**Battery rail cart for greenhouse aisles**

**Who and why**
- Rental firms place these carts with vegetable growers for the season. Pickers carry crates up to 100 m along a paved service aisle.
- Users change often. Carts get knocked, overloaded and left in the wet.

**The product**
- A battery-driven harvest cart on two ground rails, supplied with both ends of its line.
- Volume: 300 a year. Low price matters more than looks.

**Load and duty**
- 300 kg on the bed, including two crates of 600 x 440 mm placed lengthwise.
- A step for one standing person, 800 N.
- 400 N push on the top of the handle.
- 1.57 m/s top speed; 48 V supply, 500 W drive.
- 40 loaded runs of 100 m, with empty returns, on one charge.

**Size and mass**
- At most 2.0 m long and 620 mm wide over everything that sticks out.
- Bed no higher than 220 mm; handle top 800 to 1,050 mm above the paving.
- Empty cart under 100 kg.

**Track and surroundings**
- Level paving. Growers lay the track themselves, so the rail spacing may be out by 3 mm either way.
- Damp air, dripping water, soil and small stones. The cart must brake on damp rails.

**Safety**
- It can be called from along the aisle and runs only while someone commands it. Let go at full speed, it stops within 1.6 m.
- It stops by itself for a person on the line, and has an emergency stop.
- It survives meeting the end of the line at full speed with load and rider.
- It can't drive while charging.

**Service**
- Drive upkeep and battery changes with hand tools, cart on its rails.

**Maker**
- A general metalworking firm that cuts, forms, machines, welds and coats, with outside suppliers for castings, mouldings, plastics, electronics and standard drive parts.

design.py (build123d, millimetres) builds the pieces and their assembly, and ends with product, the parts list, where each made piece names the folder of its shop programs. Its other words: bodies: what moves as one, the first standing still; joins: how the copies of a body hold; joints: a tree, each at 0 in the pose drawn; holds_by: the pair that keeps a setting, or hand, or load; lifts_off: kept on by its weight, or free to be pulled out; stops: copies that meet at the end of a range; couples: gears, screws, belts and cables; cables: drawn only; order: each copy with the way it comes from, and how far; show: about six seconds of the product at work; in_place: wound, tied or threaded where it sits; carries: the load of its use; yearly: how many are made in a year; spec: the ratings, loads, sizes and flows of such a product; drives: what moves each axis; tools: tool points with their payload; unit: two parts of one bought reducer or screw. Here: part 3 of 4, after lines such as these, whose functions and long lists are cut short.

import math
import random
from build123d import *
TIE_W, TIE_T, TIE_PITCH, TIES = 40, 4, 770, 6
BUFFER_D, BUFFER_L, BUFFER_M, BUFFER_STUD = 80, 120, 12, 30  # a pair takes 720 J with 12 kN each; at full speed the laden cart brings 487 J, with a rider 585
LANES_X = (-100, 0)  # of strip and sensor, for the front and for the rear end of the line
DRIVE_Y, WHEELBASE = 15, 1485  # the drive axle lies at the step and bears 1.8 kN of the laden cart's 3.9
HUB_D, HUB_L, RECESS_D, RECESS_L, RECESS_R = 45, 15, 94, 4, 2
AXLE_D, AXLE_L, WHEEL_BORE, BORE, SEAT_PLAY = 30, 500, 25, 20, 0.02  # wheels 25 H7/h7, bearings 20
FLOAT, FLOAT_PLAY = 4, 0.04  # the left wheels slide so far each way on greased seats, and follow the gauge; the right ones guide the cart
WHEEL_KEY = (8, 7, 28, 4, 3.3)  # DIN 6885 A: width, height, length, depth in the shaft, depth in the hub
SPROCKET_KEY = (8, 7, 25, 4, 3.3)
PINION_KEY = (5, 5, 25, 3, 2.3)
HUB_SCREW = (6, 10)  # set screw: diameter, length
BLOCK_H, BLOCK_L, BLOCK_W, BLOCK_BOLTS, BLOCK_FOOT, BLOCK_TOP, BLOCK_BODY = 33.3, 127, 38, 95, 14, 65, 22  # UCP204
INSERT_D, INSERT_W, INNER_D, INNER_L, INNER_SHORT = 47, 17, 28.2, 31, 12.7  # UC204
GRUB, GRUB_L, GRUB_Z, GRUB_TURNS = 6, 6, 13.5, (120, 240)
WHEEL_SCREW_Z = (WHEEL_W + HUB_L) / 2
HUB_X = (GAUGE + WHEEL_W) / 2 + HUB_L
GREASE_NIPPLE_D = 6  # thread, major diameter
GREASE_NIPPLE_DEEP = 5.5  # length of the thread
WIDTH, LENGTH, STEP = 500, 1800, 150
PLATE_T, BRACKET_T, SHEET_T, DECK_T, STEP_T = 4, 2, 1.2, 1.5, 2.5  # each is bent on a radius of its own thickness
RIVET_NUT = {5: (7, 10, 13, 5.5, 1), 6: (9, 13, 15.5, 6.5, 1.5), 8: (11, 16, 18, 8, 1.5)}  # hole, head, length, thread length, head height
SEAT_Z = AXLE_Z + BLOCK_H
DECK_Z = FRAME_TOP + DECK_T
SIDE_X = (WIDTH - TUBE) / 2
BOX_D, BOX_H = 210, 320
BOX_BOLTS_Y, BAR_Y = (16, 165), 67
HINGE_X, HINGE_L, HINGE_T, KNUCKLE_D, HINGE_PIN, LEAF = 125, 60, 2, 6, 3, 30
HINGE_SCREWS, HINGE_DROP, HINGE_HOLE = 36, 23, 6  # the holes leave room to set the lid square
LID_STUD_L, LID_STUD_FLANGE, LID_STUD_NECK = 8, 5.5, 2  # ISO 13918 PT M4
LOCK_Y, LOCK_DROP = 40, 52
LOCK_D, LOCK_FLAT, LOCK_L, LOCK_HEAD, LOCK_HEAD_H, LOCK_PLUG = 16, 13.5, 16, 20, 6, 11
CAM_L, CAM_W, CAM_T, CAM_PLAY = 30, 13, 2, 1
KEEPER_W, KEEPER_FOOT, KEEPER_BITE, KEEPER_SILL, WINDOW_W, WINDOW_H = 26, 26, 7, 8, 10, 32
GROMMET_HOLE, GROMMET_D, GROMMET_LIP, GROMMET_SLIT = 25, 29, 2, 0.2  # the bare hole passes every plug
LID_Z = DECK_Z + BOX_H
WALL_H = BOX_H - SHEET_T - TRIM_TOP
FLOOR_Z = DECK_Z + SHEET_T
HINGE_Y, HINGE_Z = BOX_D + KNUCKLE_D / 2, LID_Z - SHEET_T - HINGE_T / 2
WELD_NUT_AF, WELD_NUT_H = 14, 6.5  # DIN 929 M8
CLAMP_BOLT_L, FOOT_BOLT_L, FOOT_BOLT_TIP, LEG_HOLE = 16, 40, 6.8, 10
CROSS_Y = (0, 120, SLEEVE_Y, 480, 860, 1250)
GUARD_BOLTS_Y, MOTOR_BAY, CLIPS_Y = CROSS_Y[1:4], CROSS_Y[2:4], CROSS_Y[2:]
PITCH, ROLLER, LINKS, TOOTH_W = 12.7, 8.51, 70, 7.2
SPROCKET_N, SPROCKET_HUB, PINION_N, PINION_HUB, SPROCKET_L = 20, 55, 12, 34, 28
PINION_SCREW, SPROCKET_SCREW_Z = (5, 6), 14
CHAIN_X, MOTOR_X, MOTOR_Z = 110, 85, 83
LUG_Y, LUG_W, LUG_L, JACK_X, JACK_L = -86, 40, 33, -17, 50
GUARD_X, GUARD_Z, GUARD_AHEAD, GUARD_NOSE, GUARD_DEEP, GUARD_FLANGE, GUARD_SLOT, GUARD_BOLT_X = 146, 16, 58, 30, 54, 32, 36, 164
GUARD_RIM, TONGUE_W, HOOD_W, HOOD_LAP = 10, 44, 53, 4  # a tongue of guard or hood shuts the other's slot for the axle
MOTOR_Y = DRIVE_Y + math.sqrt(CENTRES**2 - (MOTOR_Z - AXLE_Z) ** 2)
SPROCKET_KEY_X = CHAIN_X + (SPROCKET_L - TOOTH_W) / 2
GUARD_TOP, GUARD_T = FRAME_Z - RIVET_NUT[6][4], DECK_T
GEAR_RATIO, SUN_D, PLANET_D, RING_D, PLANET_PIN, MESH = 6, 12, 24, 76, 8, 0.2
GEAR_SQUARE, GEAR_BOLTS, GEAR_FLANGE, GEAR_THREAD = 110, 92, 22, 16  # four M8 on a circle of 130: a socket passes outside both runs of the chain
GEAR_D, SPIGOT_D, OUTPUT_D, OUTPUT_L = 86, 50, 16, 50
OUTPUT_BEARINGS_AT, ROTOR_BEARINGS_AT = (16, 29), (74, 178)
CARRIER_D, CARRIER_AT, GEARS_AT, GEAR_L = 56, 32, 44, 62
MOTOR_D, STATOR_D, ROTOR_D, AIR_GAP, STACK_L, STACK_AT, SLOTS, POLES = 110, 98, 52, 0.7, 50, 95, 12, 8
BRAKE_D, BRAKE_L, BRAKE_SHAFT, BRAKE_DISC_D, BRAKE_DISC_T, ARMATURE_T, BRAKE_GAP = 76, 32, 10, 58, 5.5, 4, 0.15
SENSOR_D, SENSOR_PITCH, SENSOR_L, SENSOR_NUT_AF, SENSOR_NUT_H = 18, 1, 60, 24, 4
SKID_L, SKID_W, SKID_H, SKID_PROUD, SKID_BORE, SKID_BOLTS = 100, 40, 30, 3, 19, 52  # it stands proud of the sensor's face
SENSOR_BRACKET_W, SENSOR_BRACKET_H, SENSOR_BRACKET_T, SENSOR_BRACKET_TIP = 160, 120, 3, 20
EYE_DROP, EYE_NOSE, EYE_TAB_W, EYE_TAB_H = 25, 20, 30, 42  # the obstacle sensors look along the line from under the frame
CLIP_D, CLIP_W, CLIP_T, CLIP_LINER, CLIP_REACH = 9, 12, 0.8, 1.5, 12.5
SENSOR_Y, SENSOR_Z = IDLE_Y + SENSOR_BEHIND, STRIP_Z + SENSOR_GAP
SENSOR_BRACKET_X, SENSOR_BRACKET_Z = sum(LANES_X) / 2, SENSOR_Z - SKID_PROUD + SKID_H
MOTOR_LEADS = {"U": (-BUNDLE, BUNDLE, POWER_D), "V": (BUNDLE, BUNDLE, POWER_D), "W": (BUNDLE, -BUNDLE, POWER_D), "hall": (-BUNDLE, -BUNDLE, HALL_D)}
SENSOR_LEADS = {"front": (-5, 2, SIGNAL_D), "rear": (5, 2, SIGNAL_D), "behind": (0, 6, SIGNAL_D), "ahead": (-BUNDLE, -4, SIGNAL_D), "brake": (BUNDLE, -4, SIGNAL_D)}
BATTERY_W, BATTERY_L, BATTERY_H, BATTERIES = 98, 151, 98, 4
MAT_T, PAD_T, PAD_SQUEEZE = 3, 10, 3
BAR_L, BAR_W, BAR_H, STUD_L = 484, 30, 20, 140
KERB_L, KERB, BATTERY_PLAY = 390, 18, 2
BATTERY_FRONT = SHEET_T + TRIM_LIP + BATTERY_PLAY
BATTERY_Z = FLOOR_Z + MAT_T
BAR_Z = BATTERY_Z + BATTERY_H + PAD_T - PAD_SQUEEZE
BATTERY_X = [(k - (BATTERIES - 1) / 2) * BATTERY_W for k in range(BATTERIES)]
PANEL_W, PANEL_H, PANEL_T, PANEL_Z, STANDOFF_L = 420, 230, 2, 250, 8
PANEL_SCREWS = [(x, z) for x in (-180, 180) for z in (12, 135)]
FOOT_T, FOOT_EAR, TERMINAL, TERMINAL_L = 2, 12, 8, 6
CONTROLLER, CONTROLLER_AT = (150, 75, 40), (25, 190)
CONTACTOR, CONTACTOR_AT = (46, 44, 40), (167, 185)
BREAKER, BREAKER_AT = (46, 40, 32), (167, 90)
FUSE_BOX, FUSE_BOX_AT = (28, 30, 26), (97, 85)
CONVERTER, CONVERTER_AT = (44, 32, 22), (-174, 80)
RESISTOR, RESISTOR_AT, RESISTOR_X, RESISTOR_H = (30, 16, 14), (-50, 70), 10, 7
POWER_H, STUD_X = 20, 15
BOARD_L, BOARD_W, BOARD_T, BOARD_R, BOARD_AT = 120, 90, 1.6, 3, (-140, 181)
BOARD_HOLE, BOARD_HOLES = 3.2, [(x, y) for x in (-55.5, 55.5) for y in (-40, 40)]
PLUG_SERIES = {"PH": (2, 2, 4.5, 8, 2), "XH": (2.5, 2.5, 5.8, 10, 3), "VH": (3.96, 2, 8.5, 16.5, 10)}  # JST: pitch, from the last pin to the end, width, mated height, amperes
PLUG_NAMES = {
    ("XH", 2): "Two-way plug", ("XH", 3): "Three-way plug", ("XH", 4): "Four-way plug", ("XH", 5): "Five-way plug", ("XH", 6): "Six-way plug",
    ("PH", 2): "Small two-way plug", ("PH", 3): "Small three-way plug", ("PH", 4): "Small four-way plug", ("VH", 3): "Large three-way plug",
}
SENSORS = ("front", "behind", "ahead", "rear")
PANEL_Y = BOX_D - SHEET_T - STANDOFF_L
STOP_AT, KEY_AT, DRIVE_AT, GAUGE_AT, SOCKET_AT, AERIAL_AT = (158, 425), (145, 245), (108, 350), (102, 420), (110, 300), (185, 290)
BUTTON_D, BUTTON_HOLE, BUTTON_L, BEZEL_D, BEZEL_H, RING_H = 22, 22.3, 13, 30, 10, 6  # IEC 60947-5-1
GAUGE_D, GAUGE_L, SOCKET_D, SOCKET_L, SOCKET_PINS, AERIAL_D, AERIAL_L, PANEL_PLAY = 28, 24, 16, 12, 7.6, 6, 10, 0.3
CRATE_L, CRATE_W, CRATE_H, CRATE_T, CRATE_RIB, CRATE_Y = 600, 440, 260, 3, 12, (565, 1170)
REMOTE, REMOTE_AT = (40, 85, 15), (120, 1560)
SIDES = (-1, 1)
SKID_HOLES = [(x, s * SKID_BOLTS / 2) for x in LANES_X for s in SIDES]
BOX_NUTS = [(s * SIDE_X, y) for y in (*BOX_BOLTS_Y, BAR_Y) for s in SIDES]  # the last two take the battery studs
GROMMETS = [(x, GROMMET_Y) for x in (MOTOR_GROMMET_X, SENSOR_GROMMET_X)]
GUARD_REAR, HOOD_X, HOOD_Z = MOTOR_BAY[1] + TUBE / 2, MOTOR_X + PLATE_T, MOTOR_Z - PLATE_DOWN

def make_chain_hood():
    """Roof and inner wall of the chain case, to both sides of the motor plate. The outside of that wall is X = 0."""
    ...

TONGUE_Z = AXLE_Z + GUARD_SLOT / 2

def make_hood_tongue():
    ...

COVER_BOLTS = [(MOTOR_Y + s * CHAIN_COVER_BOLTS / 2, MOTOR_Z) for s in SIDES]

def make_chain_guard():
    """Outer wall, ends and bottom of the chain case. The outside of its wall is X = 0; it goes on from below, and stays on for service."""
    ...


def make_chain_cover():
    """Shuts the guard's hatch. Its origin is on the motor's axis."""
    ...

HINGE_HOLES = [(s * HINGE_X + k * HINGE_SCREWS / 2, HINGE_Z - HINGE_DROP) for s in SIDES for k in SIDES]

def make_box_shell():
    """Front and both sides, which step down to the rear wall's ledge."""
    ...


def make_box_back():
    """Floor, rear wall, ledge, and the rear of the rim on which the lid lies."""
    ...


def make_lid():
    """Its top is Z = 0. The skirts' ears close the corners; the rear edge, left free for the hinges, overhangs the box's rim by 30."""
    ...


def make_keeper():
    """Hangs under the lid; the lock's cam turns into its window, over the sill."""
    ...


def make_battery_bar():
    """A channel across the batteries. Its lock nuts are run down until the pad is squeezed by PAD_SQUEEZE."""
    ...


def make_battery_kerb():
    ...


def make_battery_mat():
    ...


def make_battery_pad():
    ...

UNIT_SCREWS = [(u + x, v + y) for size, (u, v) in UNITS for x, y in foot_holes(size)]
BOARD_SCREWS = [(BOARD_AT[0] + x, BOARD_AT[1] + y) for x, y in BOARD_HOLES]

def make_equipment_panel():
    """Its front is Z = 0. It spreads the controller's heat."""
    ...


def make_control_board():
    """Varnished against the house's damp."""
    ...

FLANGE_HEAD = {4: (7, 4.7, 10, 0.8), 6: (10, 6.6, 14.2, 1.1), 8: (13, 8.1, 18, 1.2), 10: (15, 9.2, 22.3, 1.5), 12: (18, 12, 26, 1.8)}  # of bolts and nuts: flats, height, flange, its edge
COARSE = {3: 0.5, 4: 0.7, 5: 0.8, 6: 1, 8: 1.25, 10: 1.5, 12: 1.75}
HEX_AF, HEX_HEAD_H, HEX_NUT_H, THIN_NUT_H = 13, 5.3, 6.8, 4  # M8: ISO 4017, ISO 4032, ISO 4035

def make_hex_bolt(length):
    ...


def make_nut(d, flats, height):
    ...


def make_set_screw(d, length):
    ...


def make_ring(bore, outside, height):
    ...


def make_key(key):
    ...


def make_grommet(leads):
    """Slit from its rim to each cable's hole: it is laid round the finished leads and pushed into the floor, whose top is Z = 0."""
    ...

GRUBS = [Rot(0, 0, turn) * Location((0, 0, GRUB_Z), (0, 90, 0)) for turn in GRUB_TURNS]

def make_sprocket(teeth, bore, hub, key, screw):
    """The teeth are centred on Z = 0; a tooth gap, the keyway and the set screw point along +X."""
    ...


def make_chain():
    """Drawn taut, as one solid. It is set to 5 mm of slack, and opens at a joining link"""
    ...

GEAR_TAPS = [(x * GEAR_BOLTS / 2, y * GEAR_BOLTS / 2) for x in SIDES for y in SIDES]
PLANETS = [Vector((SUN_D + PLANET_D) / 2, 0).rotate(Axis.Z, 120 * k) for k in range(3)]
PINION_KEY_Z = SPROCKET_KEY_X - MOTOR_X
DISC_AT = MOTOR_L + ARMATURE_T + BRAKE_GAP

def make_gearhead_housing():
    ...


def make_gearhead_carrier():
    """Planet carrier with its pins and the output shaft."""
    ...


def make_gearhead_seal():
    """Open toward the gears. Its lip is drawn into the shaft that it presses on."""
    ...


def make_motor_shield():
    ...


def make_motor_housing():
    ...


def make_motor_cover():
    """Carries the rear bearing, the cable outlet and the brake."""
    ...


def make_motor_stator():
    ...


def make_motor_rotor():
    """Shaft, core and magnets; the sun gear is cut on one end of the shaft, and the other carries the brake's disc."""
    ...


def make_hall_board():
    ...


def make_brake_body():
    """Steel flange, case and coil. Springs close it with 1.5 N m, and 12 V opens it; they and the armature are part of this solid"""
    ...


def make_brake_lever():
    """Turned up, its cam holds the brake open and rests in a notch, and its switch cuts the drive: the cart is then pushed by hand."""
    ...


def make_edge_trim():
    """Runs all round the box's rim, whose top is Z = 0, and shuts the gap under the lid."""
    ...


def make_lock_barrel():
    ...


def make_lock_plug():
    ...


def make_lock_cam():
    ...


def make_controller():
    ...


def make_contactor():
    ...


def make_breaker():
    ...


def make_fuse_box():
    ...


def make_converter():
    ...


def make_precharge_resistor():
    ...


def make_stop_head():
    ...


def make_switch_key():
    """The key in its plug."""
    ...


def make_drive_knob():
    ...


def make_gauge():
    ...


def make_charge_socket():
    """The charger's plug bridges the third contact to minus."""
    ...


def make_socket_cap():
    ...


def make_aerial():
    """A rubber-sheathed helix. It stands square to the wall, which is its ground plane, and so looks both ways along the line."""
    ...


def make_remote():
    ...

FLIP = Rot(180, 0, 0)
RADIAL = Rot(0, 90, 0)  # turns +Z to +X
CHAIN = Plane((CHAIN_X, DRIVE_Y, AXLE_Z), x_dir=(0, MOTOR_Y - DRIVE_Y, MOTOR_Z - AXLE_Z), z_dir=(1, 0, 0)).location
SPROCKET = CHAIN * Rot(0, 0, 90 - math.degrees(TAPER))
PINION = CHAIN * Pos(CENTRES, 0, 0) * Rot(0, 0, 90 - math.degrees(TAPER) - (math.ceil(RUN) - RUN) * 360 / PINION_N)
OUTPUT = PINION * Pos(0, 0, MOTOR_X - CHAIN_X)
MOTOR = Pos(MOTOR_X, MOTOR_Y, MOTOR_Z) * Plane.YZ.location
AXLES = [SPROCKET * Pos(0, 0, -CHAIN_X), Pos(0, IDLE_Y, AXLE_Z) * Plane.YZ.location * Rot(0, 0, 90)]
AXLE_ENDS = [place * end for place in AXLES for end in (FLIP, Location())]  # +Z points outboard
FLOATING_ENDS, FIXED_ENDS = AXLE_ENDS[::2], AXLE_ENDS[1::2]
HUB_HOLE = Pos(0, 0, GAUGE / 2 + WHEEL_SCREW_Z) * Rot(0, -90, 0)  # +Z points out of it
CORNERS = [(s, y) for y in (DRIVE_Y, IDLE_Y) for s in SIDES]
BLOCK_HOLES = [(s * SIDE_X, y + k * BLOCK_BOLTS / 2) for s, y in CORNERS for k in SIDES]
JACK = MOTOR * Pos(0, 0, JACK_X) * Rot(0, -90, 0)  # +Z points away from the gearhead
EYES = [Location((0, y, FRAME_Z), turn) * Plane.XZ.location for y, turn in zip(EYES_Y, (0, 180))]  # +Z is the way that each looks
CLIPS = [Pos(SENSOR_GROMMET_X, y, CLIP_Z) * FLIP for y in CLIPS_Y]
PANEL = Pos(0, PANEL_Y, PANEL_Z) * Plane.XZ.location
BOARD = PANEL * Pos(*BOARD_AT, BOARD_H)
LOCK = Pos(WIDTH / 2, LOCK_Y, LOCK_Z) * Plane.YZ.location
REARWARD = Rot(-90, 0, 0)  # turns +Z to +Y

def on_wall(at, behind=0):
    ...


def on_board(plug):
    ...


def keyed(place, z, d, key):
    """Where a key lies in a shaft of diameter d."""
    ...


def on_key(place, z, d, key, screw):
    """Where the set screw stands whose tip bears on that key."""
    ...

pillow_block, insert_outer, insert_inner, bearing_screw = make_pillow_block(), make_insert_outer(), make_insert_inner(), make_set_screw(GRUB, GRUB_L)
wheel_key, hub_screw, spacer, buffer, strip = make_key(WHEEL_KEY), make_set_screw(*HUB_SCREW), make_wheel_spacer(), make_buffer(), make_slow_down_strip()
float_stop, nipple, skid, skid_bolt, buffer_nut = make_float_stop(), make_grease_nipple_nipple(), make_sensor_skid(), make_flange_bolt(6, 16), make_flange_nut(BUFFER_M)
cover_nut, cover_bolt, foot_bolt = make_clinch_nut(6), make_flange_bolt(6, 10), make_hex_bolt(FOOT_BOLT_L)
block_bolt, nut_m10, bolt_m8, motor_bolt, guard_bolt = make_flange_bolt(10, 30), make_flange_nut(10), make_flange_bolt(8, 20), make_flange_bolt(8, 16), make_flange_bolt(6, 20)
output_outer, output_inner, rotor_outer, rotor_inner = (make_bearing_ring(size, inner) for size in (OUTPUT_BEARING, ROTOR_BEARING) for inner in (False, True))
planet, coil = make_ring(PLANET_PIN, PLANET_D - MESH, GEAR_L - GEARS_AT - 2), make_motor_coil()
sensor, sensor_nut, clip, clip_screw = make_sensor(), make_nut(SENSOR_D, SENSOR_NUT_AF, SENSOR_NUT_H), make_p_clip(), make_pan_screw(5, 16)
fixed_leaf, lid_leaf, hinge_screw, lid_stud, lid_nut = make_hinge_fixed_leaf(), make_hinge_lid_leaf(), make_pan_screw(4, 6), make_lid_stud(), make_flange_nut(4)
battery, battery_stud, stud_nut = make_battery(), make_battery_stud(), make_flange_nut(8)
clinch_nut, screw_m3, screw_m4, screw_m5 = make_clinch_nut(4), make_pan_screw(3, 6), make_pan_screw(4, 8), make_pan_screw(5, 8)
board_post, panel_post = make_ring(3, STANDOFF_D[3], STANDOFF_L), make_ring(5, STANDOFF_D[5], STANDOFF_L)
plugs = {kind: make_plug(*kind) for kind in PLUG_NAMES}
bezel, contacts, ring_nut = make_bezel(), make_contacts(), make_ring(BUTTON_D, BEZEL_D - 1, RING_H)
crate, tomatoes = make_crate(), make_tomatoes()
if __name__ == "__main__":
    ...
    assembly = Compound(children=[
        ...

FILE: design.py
        *[end * HUB_HOLE * Pos(0, 0, HUB_D / 2) * nipple for end in FLOATING_ENDS],  # Grease nipple
        *[end * Pos(0, 0, HUB_X + FLOAT) * float_stop for end in FLOATING_ENDS],  # Float stop
        *[Plane((s * SIDE_X, y, SEAT_Z), x_dir=(0, -s, 0), z_dir=(0, 0, -1)).location * pillow_block for s, y in CORNERS],  # Pillow block
        *[end * Pos(0, 0, SIDE_X) * insert_outer for end in AXLE_ENDS],  # Bearing outer ring
        *[end * Pos(0, 0, SIDE_X) * insert_inner for end in AXLE_ENDS],  # Bearing inner ring
        *[end * Pos(0, 0, SIDE_X) * grub * Pos(0, 0, (BORE - SEAT_PLAY) / 2 + GRUB_L) * bearing_screw for end in AXLE_ENDS for grub in GRUBS],  # Bearing screw
        *[Pos(x, y, SEAT_Z - BLOCK_FOOT) * FLIP * block_bolt for x, y in BLOCK_HOLES],  # Block bolt
        *[Pos(x, y, SEAT_Z + PLATE_T) * nut_m10 for x, y in BLOCK_HOLES],  # Block nut
        SPROCKET * make_sprocket(SPROCKET_N, AXLE_D, SPROCKET_HUB, SPROCKET_KEY, HUB_SCREW),  # Axle sprocket-1
        keyed(AXLES[0], SPROCKET_KEY_X, AXLE_D, SPROCKET_KEY) * make_key(SPROCKET_KEY),  # Axle sprocket key-1
        on_key(SPROCKET, SPROCKET_SCREW_Z, AXLE_D, SPROCKET_KEY, HUB_SCREW) * hub_screw,  # Axle sprocket screw-1
        PINION * make_sprocket(PINION_N, OUTPUT_D, PINION_HUB, PINION_KEY, PINION_SCREW),  # Motor sprocket-1
        keyed(OUTPUT, PINION_KEY_Z, OUTPUT_D, PINION_KEY) * make_key(PINION_KEY),  # Motor sprocket key-1
        on_key(PINION, SPROCKET_SCREW_Z, OUTPUT_D, PINION_KEY, PINION_SCREW) * make_set_screw(*PINION_SCREW),  # Motor sprocket screw-1
        CHAIN * make_chain(),  # Chain-1
        MOTOR * make_gearhead_housing(),  # Gearhead housing-1
        MOTOR * Pos(0, 0, -GEAR_L) * make_ring(SUN_D + 2 * PLANET_D + MESH, RING_D, GEAR_L - GEARS_AT),  # Gearhead ring gear-1
        MOTOR * Pos(0, 0, PLATE_T) * make_gearhead_seal(),  # Gearhead seal-1
        OUTPUT * make_gearhead_carrier(),  # Gearhead carrier-1
        *[OUTPUT * Pos(p.X, p.Y, 2 - GEAR_L) * planet for p in PLANETS],  # Gearhead planet
        *[MOTOR * Pos(0, 0, -z) * output_outer for z in OUTPUT_BEARINGS_AT],  # Output bearing outer
        *[MOTOR * Pos(0, 0, -z) * output_inner for z in OUTPUT_BEARINGS_AT],  # Output bearing inner
        MOTOR * make_motor_shield(),  # Motor shield-1
        MOTOR * make_motor_housing(),  # Motor housing-1
        MOTOR * make_motor_cover(),  # Motor cover-1
        MOTOR * make_motor_stator(),  # Motor stator-1
        *[MOTOR * Rot(0, 0, 360 * k / SLOTS) * Pos(ROTOR_D / 2 + 4, 0, -STACK_AT - STACK_L / 2) * RADIAL * coil for k in range(SLOTS)],  # Motor coil
        MOTOR * make_motor_rotor(),  # Motor rotor-1
        MOTOR * make_hall_board(),  # Motor Hall board-1
        *[MOTOR * Pos(0, 0, -z) * rotor_outer for z in ROTOR_BEARINGS_AT],  # Rotor bearing outer
        *[MOTOR * Pos(0, 0, -z) * rotor_inner for z in ROTOR_BEARINGS_AT],  # Rotor bearing inner
        MOTOR * make_brake_body(),  # Brake body-1
        MOTOR * Pos(0, 0, -DISC_AT - BRAKE_DISC_T) * make_ring(BRAKE_SHAFT, BRAKE_DISC_D, BRAKE_DISC_T),  # Brake disc-1
        MOTOR * make_brake_lever(),  # Brake lever-1
        *[MOTOR * Pos(x, y, PLATE_T) * motor_bolt for x, y in GEAR_TAPS],  # Motor bolt
        JACK * Pos(0, 0, GEAR_SQUARE / 2 + JACK_L) * make_hex_bolt(JACK_L),  # Jack bolt-1
        JACK * Pos(0, 0, -LUG_Y) * make_nut(8, HEX_AF, HEX_NUT_H),  # Jack nut-1
        Pos(HOOD_X, 0, 0) * make_chain_hood(),  # Chain hood-1
        Pos(HOOD_X + HOOD_W - GUARD_T, DRIVE_Y, TONGUE_Z) * Plane.YZ.location * make_hood_tongue(),  # Hood tongue-1
        Pos(GUARD_X, 0, 0) * make_chain_guard(),  # Chain guard-1
        *[Pos(GUARD_BOLT_X, y, GUARD_TOP - GUARD_T) * FLIP * guard_bolt for y in GUARD_BOLTS_Y],  # Guard bolt
        *[Pos(GUARD_X - GUARD_T, y, z) * RADIAL * FLIP * cover_nut for y, z in COVER_BOLTS],  # Cover nut
        Pos(GUARD_X, MOTOR_Y, MOTOR_Z) * Plane.YZ.location * make_chain_cover(),  # Chain cover-1
        *[Pos(GUARD_X + GUARD_T, y, z) * RADIAL * cover_bolt for y, z in COVER_BOLTS],  # Cover bolt
        *[Pos(x, SENSOR_Y, SENSOR_Z) * sensor for x in LANES_X],  # Limit sensor
        *[Pos(x, SENSOR_Y, SENSOR_BRACKET_Z + SENSOR_BRACKET_T) * sensor_nut for x in LANES_X],  # Sensor nut
        *[Location((x, SENSOR_Y, SENSOR_BRACKET_Z - SKID_H / 2), 90) * skid for x in LANES_X],  # Sensor skid
        *[Pos(x, SENSOR_Y + y, SENSOR_BRACKET_Z + SENSOR_BRACKET_T) * skid_bolt for x, y in SKID_HOLES],  # Skid bolt
        *[place * Pos(0, -EYE_DROP, EYE_NOSE) * FLIP * sensor for place in EYES],  # Obstacle sensor

        *[place * Pos(0, -EYE_DROP, z) * sensor_nut for place in EYES for z in (-SENSOR_NUT_H, SENSOR_BRACKET_T)],  # Obstacle nut
        *[place * clip for place in CLIPS],  # Cable clip
        *[place * Pos(CLIP_REACH, 0, 2 * CLIP_T) * clip_screw for place in CLIPS],  # Clip screw
        Pos(0, 0, DECK_Z) * make_box_shell(),  # Box shell-1
        Pos(0, 0, DECK_Z) * make_box_back(),  # Box back-1
        Pos(0, BATTERY_FRONT + BATTERY_L + BATTERY_PLAY, FLOOR_Z) * make_battery_kerb(),  # Battery kerb-1
        Pos(0, 0, DECK_Z + WALL_H) * make_edge_trim(),  # Edge trim-1
        Pos(*GROMMETS[0], FLOOR_Z) * make_grommet(MOTOR_LEADS),  # Motor grommet-1
        Pos(*GROMMETS[1], FLOOR_Z) * make_grommet(SENSOR_LEADS),  # Sensor grommet-1
        *[Pos(x, y, FLOOR_Z) * bolt_m8 for x, y in BOX_NUTS[:4]],  # Box bolt
        Pos(0, BATTERY_FRONT + BATTERY_L / 2, FLOOR_Z) * make_battery_mat(),  # Battery mat-1
        *[Pos(x, BATTERY_FRONT, BATTERY_Z) * battery for x in BATTERY_X],  # Battery
        *[Pos(x, y, DECK_Z - RIVET_NUT[8][2] + STUD_L) * battery_stud for x, y in BOX_NUTS[4:]],  # Battery stud
        *[Pos(x, y, z) * stud_nut for z in (FLOOR_Z, BAR_Z + BRACKET_T) for x, y in BOX_NUTS[4:]],  # Stud nut
        Pos(0, BAR_Y, BAR_Z) * make_battery_bar(),  # Battery bar-1
        Pos(0, BAR_Y, BAR_Z - PAD_T) * make_battery_pad(),  # Battery pad-1
        Pos(0, 0, LID_Z) * make_lid(),  # Lid-1
        Pos(WIDTH / 2 - LOCK_L - CAM_T / 2, LOCK_Y + CAM_L - KEEPER_BITE, LID_Z - SHEET_T) * make_keeper(),  # Keeper-1
        *[Pos(x, HINGE_Y - HINGE_DROP, LID_Z - SHEET_T) * FLIP * lid_stud for x, _ in HINGE_HOLES],  # Lid stud
        *[Pos(x, HINGE_Y - HINGE_DROP, HINGE_Z - HINGE_T / 2) * FLIP * lid_nut for x, _ in HINGE_HOLES],  # Lid nut
        *[Pos(s * HINGE_X, HINGE_Y, HINGE_Z) * fixed_leaf for s in SIDES],  # Hinge fixed leaf
        *[Pos(s * HINGE_X, HINGE_Y, HINGE_Z) * lid_leaf for s in SIDES],  # Hinge lid leaf
        *[Pos(x, BOX_D - SHEET_T, z) * Plane.XZ.location * clinch_nut for x, z in HINGE_HOLES],  # Hinge nut
        *[Pos(x, BOX_D + HINGE_T, z) * REARWARD * hinge_screw for x, z in HINGE_HOLES],  # Hinge screw
        LOCK * make_lock_barrel(),  # Lock barrel-1
        LOCK * make_lock_plug(),  # Lock plug-1
        LOCK * make_lock_cam(),  # Lock cam-1
        LOCK * Pos(0, 0, -SHEET_T - 2.5) * make_nut(LOCK_D, 19, 2.5),  # Lock nut-1
        PANEL * make_equipment_panel(),  # Equipment panel-1
        *[PANEL * Pos(x, y, -PANEL_T) * FLIP * clinch_nut for x, y in UNIT_SCREWS],  # Unit nut
        *[PANEL * Pos(x, y, -PANEL_T) * board_post for x, y in BOARD_SCREWS],  # Board standoff
        *[PANEL * Pos(x, y, 0) * FLIP * panel_post for x, y in PANEL_SCREWS],  # Panel standoff
        *[Pos(x, BOX_D, PANEL_Z + z) * REARWARD * screw_m5 for x, z in PANEL_SCREWS],  # Panel screw
        PANEL * Pos(*CONTROLLER_AT) * make_controller(),  # Motor controller-1
        PANEL * Pos(*CONTACTOR_AT) * make_contactor(),  # Contactor-1
        PANEL * Pos(*BREAKER_AT) * make_breaker(),  # Breaker-1
        PANEL * Pos(*FUSE_BOX_AT) * make_fuse_box(),  # Fuse box-1
        PANEL * Pos(*CONVERTER_AT) * make_converter(),  # Converter-1
        PANEL * Pos(*RESISTOR_AT) * make_precharge_resistor(),  # Precharge resistor-1
        *[PANEL * Pos(x, y, FOOT_T) * screw_m4 for x, y in UNIT_SCREWS],  # Unit screw
        BOARD * make_control_board(),  # Control board-1
        *[BOARD * Pos(x, y, BOARD_T) * screw_m3 for x, y in BOARD_HOLES],  # Board screw
        on_board("supply") * plugs["XH", 2],  # Two-way plug-1
        *[on_board(name) * plugs["XH", 3] for name in SENSORS],  # Three-way plug
        on_board("precharge") * plugs["XH", 4],  # Four-way plug-1
        on_board("stop") * plugs["XH", 5],  # Five-way plug-1
        on_board("signal") * plugs["XH", 6],  # Six-way plug-1
        on_board("charger") * plugs["PH", 2],  # Small two-way plug-1
        on_board("coil") * plugs["PH", 3],  # Small three-way plug-1
        on_board("drive") * plugs["PH", 4],  # Small four-way plug-1
        on_board("brake") * plugs["VH", 3],  # Large three-way plug-1
        on_wall(STOP_AT) * bezel,  # Stop button body-1
        on_wall(STOP_AT) * make_stop_head(),  # Stop button head-1
        on_wall(STOP_AT, SHEET_T + RING_H) * ring_nut,  # Stop button nut-1
        on_wall(STOP_AT) * contacts,  # Stop button contacts-1
        on_wall(KEY_AT) * bezel,  # Key switch body-1
        on_wall(KEY_AT) * make_switch_key(),  # Key switch key-1
        on_wall(KEY_AT, SHEET_T + RING_H) * ring_nut,  # Key switch nut-1
        on_wall(KEY_AT) * contacts,  # Key switch contacts-1
        on_wall(DRIVE_AT) * bezel,  # Drive switch body-1
        on_wall(DRIVE_AT) * make_drive_knob(),  # Drive switch knob-1
        on_wall(DRIVE_AT, SHEET_T + RING_H) * ring_nut,  # Drive switch nut-1
        on_wall(DRIVE_AT) * contacts,  # Drive switch contacts-1
        on_wall(GAUGE_AT) * make_gauge(),  # Charge gauge-1
        on_wall(GAUGE_AT, SHEET_T + RING_H) * make_ring(GAUGE_D, GAUGE_D + 8, RING_H),  # Gauge nut-1
        on_wall(SOCKET_AT) * make_charge_socket(),  # Charge socket-1
        on_wall(SOCKET_AT, SHEET_T + 2) * make_nut(SOCKET_D, 19, 2),  # Socket nut-1
        on_wall(SOCKET_AT) * make_socket_cap(),  # Socket cap-1
        on_wall(AERIAL_AT) * make_aerial(),  # Aerial-1
        on_wall(AERIAL_AT, SHEET_T + 2) * make_nut(AERIAL_D, 8, 2),  # Aerial nut-1
        Pos(*REMOTE_AT, DECK_Z) * make_remote(),  # Remote-1
        *[Pos(0, y, DECK_Z) * crate for y in CRATE_Y],  # Crate
        *[Pos(0, y, DECK_Z + CRATE_T) * Rot(0, 0, 180 * k) * tomatoes for k, y in enumerate(CRATE_Y)],  # Tomatoes
    ])


# ---------------------------------------------------------------- product

BLUE, GREEN_GREY, BLACK, GREY, ZINC, STEEL = "#2443b4 paint", "#4d5f55 paint", "black plastic", "grey plastic", "zinc steel", "bright steel"
S235, DC01, C45 = "mild steel S235", "steel DC01", "steel C45"
MADE = {
    "Rail": (S235, "#5a4030 paint"), "Tie": (S235, "#5a4030 paint"), "End stop": (S235, "#5a4030 paint"), "Stop cheek": (S235, "#5a4030 paint"), "Buffer plate": (S235, ZINC), "Slow-down strip": (S235, "#5a4030 paint"),
    "Side member": (S235, BLUE), "End member": (S235, BLUE), "Cross member": (S235, BLUE), "Ballast": (S235, BLUE), "Riser": (S235, BLUE), "Motor plate": (S235, BLUE),
    "Sensor bracket": (S235, BLUE), "Obstacle tab": (S235, BLUE), "Deck": (S235, BLUE), "Step": (S235, "#8eaac4 paint"), "Sleeve": (S235, BLUE), "Gusset": (S235, BLUE),
    "Handle": ("structural steel S355", BLUE), "Chain hood": (DC01, BLUE), "Hood tongue": (DC01, BLUE), "Chain guard": (DC01, BLUE), "Chain cover": (DC01, BLUE),
    "Wheel": (C45, ZINC), "Wheel spacer": (S235, ZINC), "Float stop": (S235, ZINC), "Drive axle": (C45, ZINC), "Idle axle": (C45, ZINC), "Sensor skid": ("acetal (POM)", BLACK),
    "Box shell": (DC01, BLUE), "Box back": (DC01, BLUE), "Lid": (DC01, BLUE), "Keeper": (S235, BLUE), "Battery kerb": (S235, BLUE), "Battery bar": (S235, ZINC),
    "Battery mat": ("rubber EPDM", "black rubber"), "Battery pad": ("foam", "black rubber"), "Equipment panel": ("aluminium 5052-H32", "aluminium"), "Control board": ("FR4", "green plastic"),
}
GEARMOTOR = "brushless gear motor 48 V 500 W 3000 rpm, Hall sensors, planetary gearbox 6:1, 8.6 N m, spring brake 1.5 N m 12 V 12 W with release lever and switch, IP54"
PILLOW_BLOCK = "cast-iron pillow block P204 with sealed ball bearing insert UC204, bore 20"
HINGE = "friction hinge 60 x 60 x 2, stainless, 0.5 N m"
CAM_LOCK = "cam lock 16 x 16, cam 30, black raised head"
STOP_BUTTON = "emergency stop button 22 mm, 40 mm head, twist release, 1 NC, 10 A"
KEY_SWITCH = "panel key switch 22 mm, 2 positions, maintained, 1 NO, 10 A"
DRIVE_SWITCH = "panel selector switch 22 mm, 3 positions, spring return, 2 NO, 10 A"
GAUGE_UNIT = "battery charge gauge 48 V, five lamps, 28 mm hole"
SOCKET = "charging socket for a 16 mm hole, three shrouded female contacts (plus, minus, inhibit), 125 V, 7 A, with rubber cap"
AERIAL = "stub aerial 433 MHz, straight, with bulkhead and lead"
SENSOR = "inductive proximity sensor M18, non-flush, 20 mm, NPN, normally closed, drop 2.5 V at most, 12 V, IP67"
EYE = "infrared diffuse sensor M18, adjustable to 3 m, NPN, normally closed, drop 2.5 V at most, 12 V, IP67"
CONTROLLER_UNIT = "brushless motor controller 48 V, 20 A limit, Hall inputs, speed loop with ramps set to 2.6 s up and 1.5 s down, regenerative, open-collector ready and speed-pulse outputs, aluminium case"
PLUG_GRAMS = {"PH": 0.15, "XH": 0.25, "VH": 0.7}  # for each way


def unit(name, material, finish, grams, *threads, **more):
    return {"bought": name, "material": material, "finish": finish, "grams": grams, **({"threads": list(threads)} if threads else {}), **more}


def thread(male, d, start, end, pitch=None):
    """Along Z from start to end, or between two points."""
    start, end = ([0, 0, p] if isinstance(p, (int, float)) else list(p) for p in (start, end))
    return {"male": male, "d": d, "pitch": pitch or COARSE[d], "from": start, "to": end}


def flange_bolt(d, length, grams):
    return unit(f"hex flange bolt M{d} x {length}, class 8.8, zinc plated, DIN 6921", "steel, class 8.8", ZINC, grams, thread(True, d, -2 * COARSE[d], -length))


def flange_nut(d, grams):
    return unit(f"flanged lock nut M{d}, class 8, zinc plated", "steel, class 8", ZINC, grams, thread(False, d, 0, FLANGE_HEAD[d][1]))


def rivet_nut(d, grams):
    *_, length, threaded, top = RIVET_NUT[d]
    return unit(f"blind rivet nut M{d}, flat head, sheet 0.5-3, steel", ZINC, ZINC, grams, thread(False, d, top - length + threaded, top - length))


def set_screw(screw):
    return {"bought": "ISO4026 M{}x{}".format(*screw)}


def grommet(leads):
    return unit(f"split rubber grommet for a {GROMMET_HOLE} mm hole and {len(leads)} cables, IP54", "rubber EPDM", "black rubber", 5)


def parallel_key(key, grams):
    return unit("parallel key DIN6885 A {} x {} x {}, steel C45".format(*key), C45, STEEL, grams)


def sprocket(teeth, bore, hub, key, screw, grams):
    tap = thread(False, screw[0], (hub / 2, 0, SPROCKET_SCREW_Z), (bore / 2 + key[4], 0, SPROCKET_SCREW_Z))
    return unit(f"sprocket 08B-1, {teeth} teeth, hardened, bore {bore}, keyway {key[0]}", C45, "blackened steel", grams, tap)


def copies(name, *numbers):
    """copies("Wheel", 4) are all four; copies("Wheel", 3, 4) run from the third to the fourth."""
    first, last = (1, *numbers)[-2:]
    return [f"{name}-{k}" for k in range(first, last + 1)]


def put(names, way=(0, 0, 1), travel=60):
    return {"put": [names] if isinstance(names, str) else names, "from": list(way), "travel": travel}


def joined(how, names, *to):
    return [[name, other, how] for name in names for other in to]


ABOVE, BELOW, LEFT, RIGHT, AHEAD, BEHIND = (0, 0, 1), (0, 0, -1), (-1, 0, 0), (1, 0, 0), (0, -1, 0), (0, 1, 0)
PIECES = {
    **{name: {"folder": name.lower().replace(" ", "_").replace("-", "_"), "material": material, "finish": finish} for name, (material, finish) in MADE.items()},
    "Buffer": unit(f"cellular polyurethane buffer {BUFFER_D} x {BUFFER_L} with one stud M{BUFFER_M} x {BUFFER_STUD}, 360 J at 12 kN", "polyurethane foam", "black rubber", 420, thread(True, BUFFER_M, 0, -BUFFER_STUD)),
    "Buffer nut": flange_nut(BUFFER_M, 22),
    "Weld nut": unit("hexagon weld nut DIN 929 M8, plain steel", S235, BLUE, 6, thread(False, 8, 0, WELD_NUT_H)),
    "Hazard tape": unit("self-adhesive hazard tape 35 wide", "PVC", "#d6b80e plastic", 4),
    "Box nut": rivet_nut(8, 6.7),
    "Guard nut": rivet_nut(6, 4),
    "Clip nut": rivet_nut(5, 2),
    "Clamp bolt": {"bought": f"ISO4017 M8x{CLAMP_BOLT_L}"},
    "Foot bolt": {"bought": f"ISO4017 M8x{FOOT_BOLT_L}"},
    "Clamp nut": {"bought": "ISO4035 M8"},
    "Wheel key": parallel_key(WHEEL_KEY, 11.5),
    "Wheel screw": set_screw(HUB_SCREW),
    "Grease nipple": unit("grease nipple M6, DIN 71412 A, straight", ZINC, ZINC, 3.1, thread(True, GREASE_NIPPLE_D, -GREASE_NIPPLE_DEEP, 0)),
    "Pillow block": unit(PILLOW_BLOCK, "cast iron", GREEN_GREY, 500),
    "Bearing outer ring": unit(PILLOW_BLOCK, "bearing steel 100Cr6 with rubber seals", STEEL, 88),
    "Bearing inner ring": unit(PILLOW_BLOCK, "bearing steel 100Cr6", STEEL, 70, *[thread(False, GRUB, *((grub * Pos(0, 0, d / 2)).position for d in (INNER_D, BORE))) for grub in GRUBS]),
    "Bearing screw": unit(PILLOW_BLOCK, "steel, class 45H", "blackened steel", 0.8, thread(True, GRUB, 0, -GRUB_L)),
    "Block bolt": flange_bolt(10, 30, 32.6),
    "Block nut": flange_nut(10, 13),
    "Axle sprocket": sprocket(SPROCKET_N, AXLE_D, SPROCKET_HUB, SPROCKET_KEY, HUB_SCREW, 505),
    "Axle sprocket key": parallel_key(SPROCKET_KEY, 10),
    "Axle sprocket screw": set_screw(HUB_SCREW),
    "Motor sprocket": sprocket(PINION_N, OUTPUT_D, PINION_HUB, PINION_KEY, PINION_SCREW, 190),
    "Motor sprocket key": parallel_key(PINION_KEY, 4.7),
    "Motor sprocket screw": set_screw(PINION_SCREW),
    "Chain": unit(f"roller chain 08B-1, simplex, {LINKS} pitches, with joining link", "steel", "grey steel", 620),
    "Gearhead housing": unit(GEARMOTOR, "aluminium A380", "aluminium", 980, *[thread(False, 8, (x, y, 0), (x, y, -GEAR_THREAD)) for x, y in GEAR_TAPS]),
    "Gearhead ring gear": unit(GEARMOTOR, "alloy steel 42CrMo4", "blackened steel", 240),
    "Gearhead seal": unit(GEARMOTOR, "rubber NBR", "black rubber", 8),
    "Gearhead carrier": unit(GEARMOTOR, "alloy steel 42CrMo4", STEEL, 400),
    "Gearhead planet": unit(GEARMOTOR, "case-hardening steel 16MnCr5", "grey steel", 50),
    "Output bearing outer": unit(GEARMOTOR, "bearing steel 100Cr6", STEEL, 45),
    "Output bearing inner": unit(GEARMOTOR, "bearing steel 100Cr6", STEEL, 24),
    "Motor shield": unit(GEARMOTOR, "aluminium A380", "aluminium", 280),
    "Motor housing": unit(GEARMOTOR, "aluminium 6063-T6", "black paint", 290),
    "Motor cover": unit(GEARMOTOR, "aluminium A380", "black paint", 230),
    "Motor stator": unit(GEARMOTOR, "electrical steel M400-50A", "grey steel", 1280),
    "Motor coil": unit(GEARMOTOR, "copper", "copper", 40),
    "Motor rotor": unit(GEARMOTOR, "steel with NdFeB magnets", "grey steel", 880),
    "Motor Hall board": unit(GEARMOTOR, "FR4", "green plastic", 8),
    "Rotor bearing outer": unit(GEARMOTOR, "bearing steel 100Cr6", STEEL, 15),
    "Rotor bearing inner": unit(GEARMOTOR, "bearing steel 100Cr6", STEEL, 7),
    "Brake body": unit(GEARMOTOR, "steel with a copper coil", ZINC, 720),
    "Brake disc": unit(GEARMOTOR, "aluminium with friction linings", "grey steel", 40),
    "Brake lever": unit(GEARMOTOR, S235, "red paint", 100),
    "Motor bolt": flange_bolt(8, 16, 15),
    "Jack bolt": {"bought": f"ISO4017 M8x{JACK_L}"},
    "Jack nut": {"bought": "ISO4032 M8"},
    "Guard bolt": flange_bolt(6, 20, 8.4),
    "Cover nut": {"bought": "CLINCH M6"},
    "Cover bolt": flange_bolt(6, 10, 6.2),
    "Limit sensor": unit(SENSOR, "brass, nickel plated", "blackened steel", 60, thread(True, SENSOR_D, 0, SENSOR_L, SENSOR_PITCH)),
    "Obstacle sensor": unit(EYE, "brass, nickel plated", "nickel", 50, thread(True, SENSOR_D, 0, SENSOR_L, SENSOR_PITCH)),
    **{name: unit("panel nut M18 x 1", "brass, nickel plated", "nickel", 8, thread(False, SENSOR_D, 0, SENSOR_NUT_H, SENSOR_PITCH)) for name in ("Sensor nut", "Obstacle nut")},
    "Skid bolt": flange_bolt(6, 16, 8.2),
    "Cable clip": unit(f"cushioned cable clamp for {CLIP_D} mm, {CLIP_W} wide", ZINC, ZINC, 6),
    "Clip screw": {"bought": "ISO7045 M5x16"},
    "Edge trim": unit("U-channel edge guard for 1.2 mm sheet", "rubber EPDM", "black rubber", 50),
    "Motor grommet": grommet(MOTOR_LEADS),
    "Sensor grommet": grommet(SENSOR_LEADS),
    "Box bolt": flange_bolt(8, 20, 17),
    "Battery": unit("sealed lead-acid battery 12 V 12 Ah, 151 x 98 x 98", "ABS", "#2b2e30 plastic", 3900),
    "Battery stud": {"bought": f"ROD M8x{STUD_L}"},
    "Stud nut": flange_nut(8, 8),
    "Lid stud": unit(f"weld stud M4 x {LID_STUD_L}, ISO 13918 PT, steel 4.8, copper plated", S235, "copper", 0.7, thread(True, 4, LID_STUD_NECK, LID_STUD_L)),
    "Lid nut": flange_nut(4, 1.5),
    "Hinge fixed leaf": unit(HINGE, "stainless steel 304", "stainless steel", 34),
    "Hinge lid leaf": unit(HINGE, "stainless steel 304", "stainless steel", 29),
    "Hinge nut": {"bought": "CLINCH M4"},
    "Hinge screw": {"bought": "ISO7045 M4x6"},
    "Lock barrel": unit(CAM_LOCK, "zinc die-cast", "black paint", 17, thread(True, LOCK_D, 0, -LOCK_L, 1)),
    "Lock plug": unit(CAM_LOCK, "zinc die-cast", "black paint", 11),
    "Lock cam": unit(CAM_LOCK, ZINC, ZINC, 8),
    "Lock nut": unit(CAM_LOCK, ZINC, ZINC, 2.2, thread(False, LOCK_D, 0, 2.5, 1)),
    "Unit nut": {"bought": "CLINCH M4"},
    "Board standoff": {"bought": f"STANDOFF M3x{STANDOFF_L}"},
    "Panel standoff": {"bought": f"STANDOFF M5x{STANDOFF_L}"},
    "Panel screw": {"bought": "ISO7045 M5x8"},
    "Motor controller": unit(CONTROLLER_UNIT, "aluminium 6063-T6", "aluminium", 450),
    "Contactor": unit("DC contactor 60 V 50 A, coil 12 V 2 W", "PBT-GF30 V0", BLACK, 130),
    "Breaker": unit("DC circuit breaker 60 V 30 A with lever", "PBT-GF30 V0", "#b8281e plastic", 90),
    "Fuse box": unit("blade fuse holder 58 V, two ways, fuses 2 A and 5 A", "PA6-GF30 V0", BLACK, 25),
    "Converter": unit("DC-DC converter 48 V to 12 V, 3 A, common minus, potted", "aluminium 6063-T6", "blackened steel", 60),
    "Precharge resistor": unit("wire-wound resistor 100 ohm 25 W, aluminium case", "aluminium 6063-T6", "brass", 16),
    "Unit screw": {"bought": "ISO7045 M4x8"},
    "Board screw": {"bought": "ISO7045 M3x6"},
    **{name: unit(f"JST {series} header with keyed plug, {ways} ways, {PLUG_SERIES[series][4]} A", "PA6 V0", "white plastic", round(ways * PLUG_GRAMS[series], 2)) for (series, ways), name in PLUG_NAMES.items()},
    **{f"{name} {part}": entry for name, sold in (("Stop button", STOP_BUTTON), ("Key switch", KEY_SWITCH), ("Drive switch", DRIVE_SWITCH)) for part, entry in (
        ("body", unit(sold, "pa6", BLACK, 14, thread(True, BUTTON_D, 0, -BUTTON_L, 1.5))),
        ("nut", unit(sold, "pa6", GREY, 4, thread(False, BUTTON_D, 0, RING_H, 1.5))),
        ("contacts", unit(sold, "pa6", GREY, 22)))},
    "Stop button head": unit(STOP_BUTTON, "pa6", "red plastic", 14),
    "Key switch key": unit(KEY_SWITCH, "zinc alloy", "chrome", 24),
    "Drive switch knob": unit(DRIVE_SWITCH, "pa6", BLACK, 6),
    "Charge gauge": unit(GAUGE_UNIT, "PC", BLACK, 20, thread(True, GAUGE_D, 0, -GAUGE_L, 1.5)),
    "Gauge nut": unit(GAUGE_UNIT, "pa6", BLACK, 3, thread(False, GAUGE_D, 0, RING_H, 1.5)),
    "Charge socket": unit(SOCKET, "zinc alloy, nickel plated", "nickel", 12, thread(True, SOCKET_D, 0, 2 - SOCKET_L, 1)),
    "Socket nut": unit(SOCKET, "brass, nickel plated", "nickel", 1.4, thread(False, SOCKET_D, 0, 2, 1)),
    "Socket cap": unit(SOCKET, "rubber EPDM", "black rubber", 3),
    "Aerial": unit(AERIAL, "brass", BLACK, 12, thread(True, AERIAL_D, 0, -AERIAL_L, 0.75)),
    "Aerial nut": unit(AERIAL, "brass", "brass", 0.5, thread(False, AERIAL_D, 0, 2, 0.75)),
    "Remote": unit("hand remote 433 MHz, three momentary keys, sends twenty times a second while one is held", "ABS", "white plastic", 45),
    "Crate": unit(f"harvest crate {CRATE_L} x {CRATE_W} x {CRATE_H}", "HDPE", "#22302a plastic", 1800, prop=True),
    "Tomatoes": unit("tomatoes, one crate's fill", "tomatoes", "#e2403c plastic", 35000, prop=True),
}
PIECES["Wheel"]["threads"] = [thread(False, HUB_SCREW[0], (-HUB_D / 2, 0, WHEEL_SCREW_Z), (-WHEEL_BORE / 2, 0, WHEEL_SCREW_Z))]
PIECES["Sensor bracket"]["threads"] = [thread(False, SENSOR_D, *[(x - SENSOR_BRACKET_X, 0, z) for z in (SENSOR_BRACKET_T, 0)], SENSOR_PITCH) for x in LANES_X]
PIECES["Sensor skid"]["threads"] = [thread(False, 6, *[(s * SKID_BOLTS / 2, 0, z) for z in (SKID_H / 2, (SKID_H + SKID_BOLTS - SKID_L) / 2)]) for s in SIDES]
COUNTS = {
    "Side member": 2, "End member": 2, "Cross member": len(CROSS_Y), "Riser": 4, "Weld nut": 5, "Obstacle tab": 2, "Sleeve": 2, "Gusset": 2, "Box nut": 6, "Guard nut": 3, "Clamp bolt": 2, "Foot bolt": 2, "Clamp nut": 4,
    "Wheel": 4, "Wheel key": 4, "Wheel screw": 2, "Wheel spacer": 2, "Grease nipple": 2, "Float stop": 2, "Pillow block": 4, "Bearing outer ring": 4, "Bearing inner ring": 4, "Bearing screw": 8, "Block bolt": 8, "Block nut": 8,
    "Gearhead planet": 3, "Output bearing outer": 2, "Output bearing inner": 2, "Motor coil": SLOTS, "Rotor bearing outer": 2, "Rotor bearing inner": 2, "Motor bolt": 4, "Guard bolt": 3, "Cover nut": 2, "Cover bolt": 2,
    "Limit sensor": 2, "Sensor nut": 2, "Sensor skid": 2, "Skid bolt": 4, "Obstacle sensor": 2, "Obstacle nut": 4,
    "Clip nut": len(CLIPS), "Cable clip": len(CLIPS), "Clip screw": len(CLIPS), "Box bolt": 4, "Battery": BATTERIES, "Battery stud": 2, "Stud nut": 4,
    "Lid stud": 4, "Lid nut": 4, "Hinge fixed leaf": 2, "Hinge lid leaf": 2, "Hinge nut": 4, "Hinge screw": 4, "Unit nut": len(UNIT_SCREWS), "Unit screw": len(UNIT_SCREWS), "Board standoff": 4, "Board screw": 4,
    "Panel standoff": 4, "Panel screw": 4, "Three-way plug": len(SENSORS), "Crate": 2, "Tomatoes": 2, "Tie": TIES, "Rail": 2, "Slow-down strip": 4, "End stop": 4, "Stop cheek": 8, "Buffer": 4, "Buffer nut": 4, "Buffer plate": 4,
}


def every(*names):
    return [copy for name in names for copy in copies(name, COUNTS.get(name, 1))]


def wheelset(n):
    """What turns with the first or the second axle."""
    pairs = [copy for name in ("Wheel", "Wheel key", "Bearing inner ring") for copy in copies(name, 2 * n - 1, 2 * n)]
    return pairs + [f"{name}-{n}" for name in ("Wheel screw", "Wheel spacer", "Grease nipple", "Float stop")] + copies("Bearing screw", 4 * n - 3, 4 * n)


MOVING = {
    "track": every("Tie", "Rail", "Slow-down strip", "End stop", "Stop cheek", "Buffer", "Buffer nut", "Buffer plate"),
    "drive axle": ["Drive axle-1", *wheelset(1), *every("Axle sprocket", "Axle sprocket key", "Axle sprocket screw")],
    "idle axle": ["Idle axle-1", *wheelset(2)],
    "gear output": every("Gearhead carrier", "Gearhead planet", "Output bearing inner", "Motor sprocket", "Motor sprocket key", "Motor sprocket screw"),
    "rotor": every("Motor rotor", "Rotor bearing inner", "Brake disc"),
    "brake lever": ["Brake lever-1"],
    "lid": every("Lid", "Keeper", "Lid stud", "Lid nut", "Hinge lid leaf"),
    "lock": every("Lock plug", "Lock cam"),
    "stop button": ["Stop button head-1"],
    "key": ["Key switch key-1"],
    "drive knob": ["Drive switch knob-1"],
}
BODIES = {"track": MOVING["track"], "cart": [copy for copy in every(*PIECES) if not any(copy in body for body in MOVING.values())], **MOVING}


def lead(d, colour, *corners):
    """A cable on the cart that runs straight from corner to corner and bends on 3.4 diameters."""
    points = [Vector(p) for p in corners]
    ways = [(b - a).normalized() for a, b in zip(points, points[1:])]
    through = [(points[0], ways[0])]
    for corner, a, b in zip(points[1:], ways, ways[1:]):
        back = 3.4 * d * math.tan(math.radians(a.get_angle(b)) / 2)
        through += [(corner - a * back, a), (corner + b * back, b)]
    through.append((points[-1], ways[-1]))
    return {"d": d, "finish": f"{colour} plastic", "through": [["cart", [round(v, 2) for v in p], [round(v, 3) for v in way]] for p, way in through]}


def on_panel(across, up, height):
    return Vector(across, PANEL_Y - height, PANEL_Z + up)


def terminal(size, at, across, side, height=POWER_H):
    """The tip of a panel unit's terminal, on its lower (-1) or upper (1) edge."""
    return on_panel(at[0] + across, at[1] + side * (size[1] / 2 + TERMINAL_L), height)


def route(d, colour, start, *moves):
    """Each move sets some of the coordinates anew."""
    points = [Vector(start)]
    for move in moves:
        last = points[-1]
        points.append(Vector(move.get("x", last.X), move.get("y", last.Y), move.get("z", last.Z)) if isinstance(move, dict) else Vector(move))
    return lead(d, colour, *points)
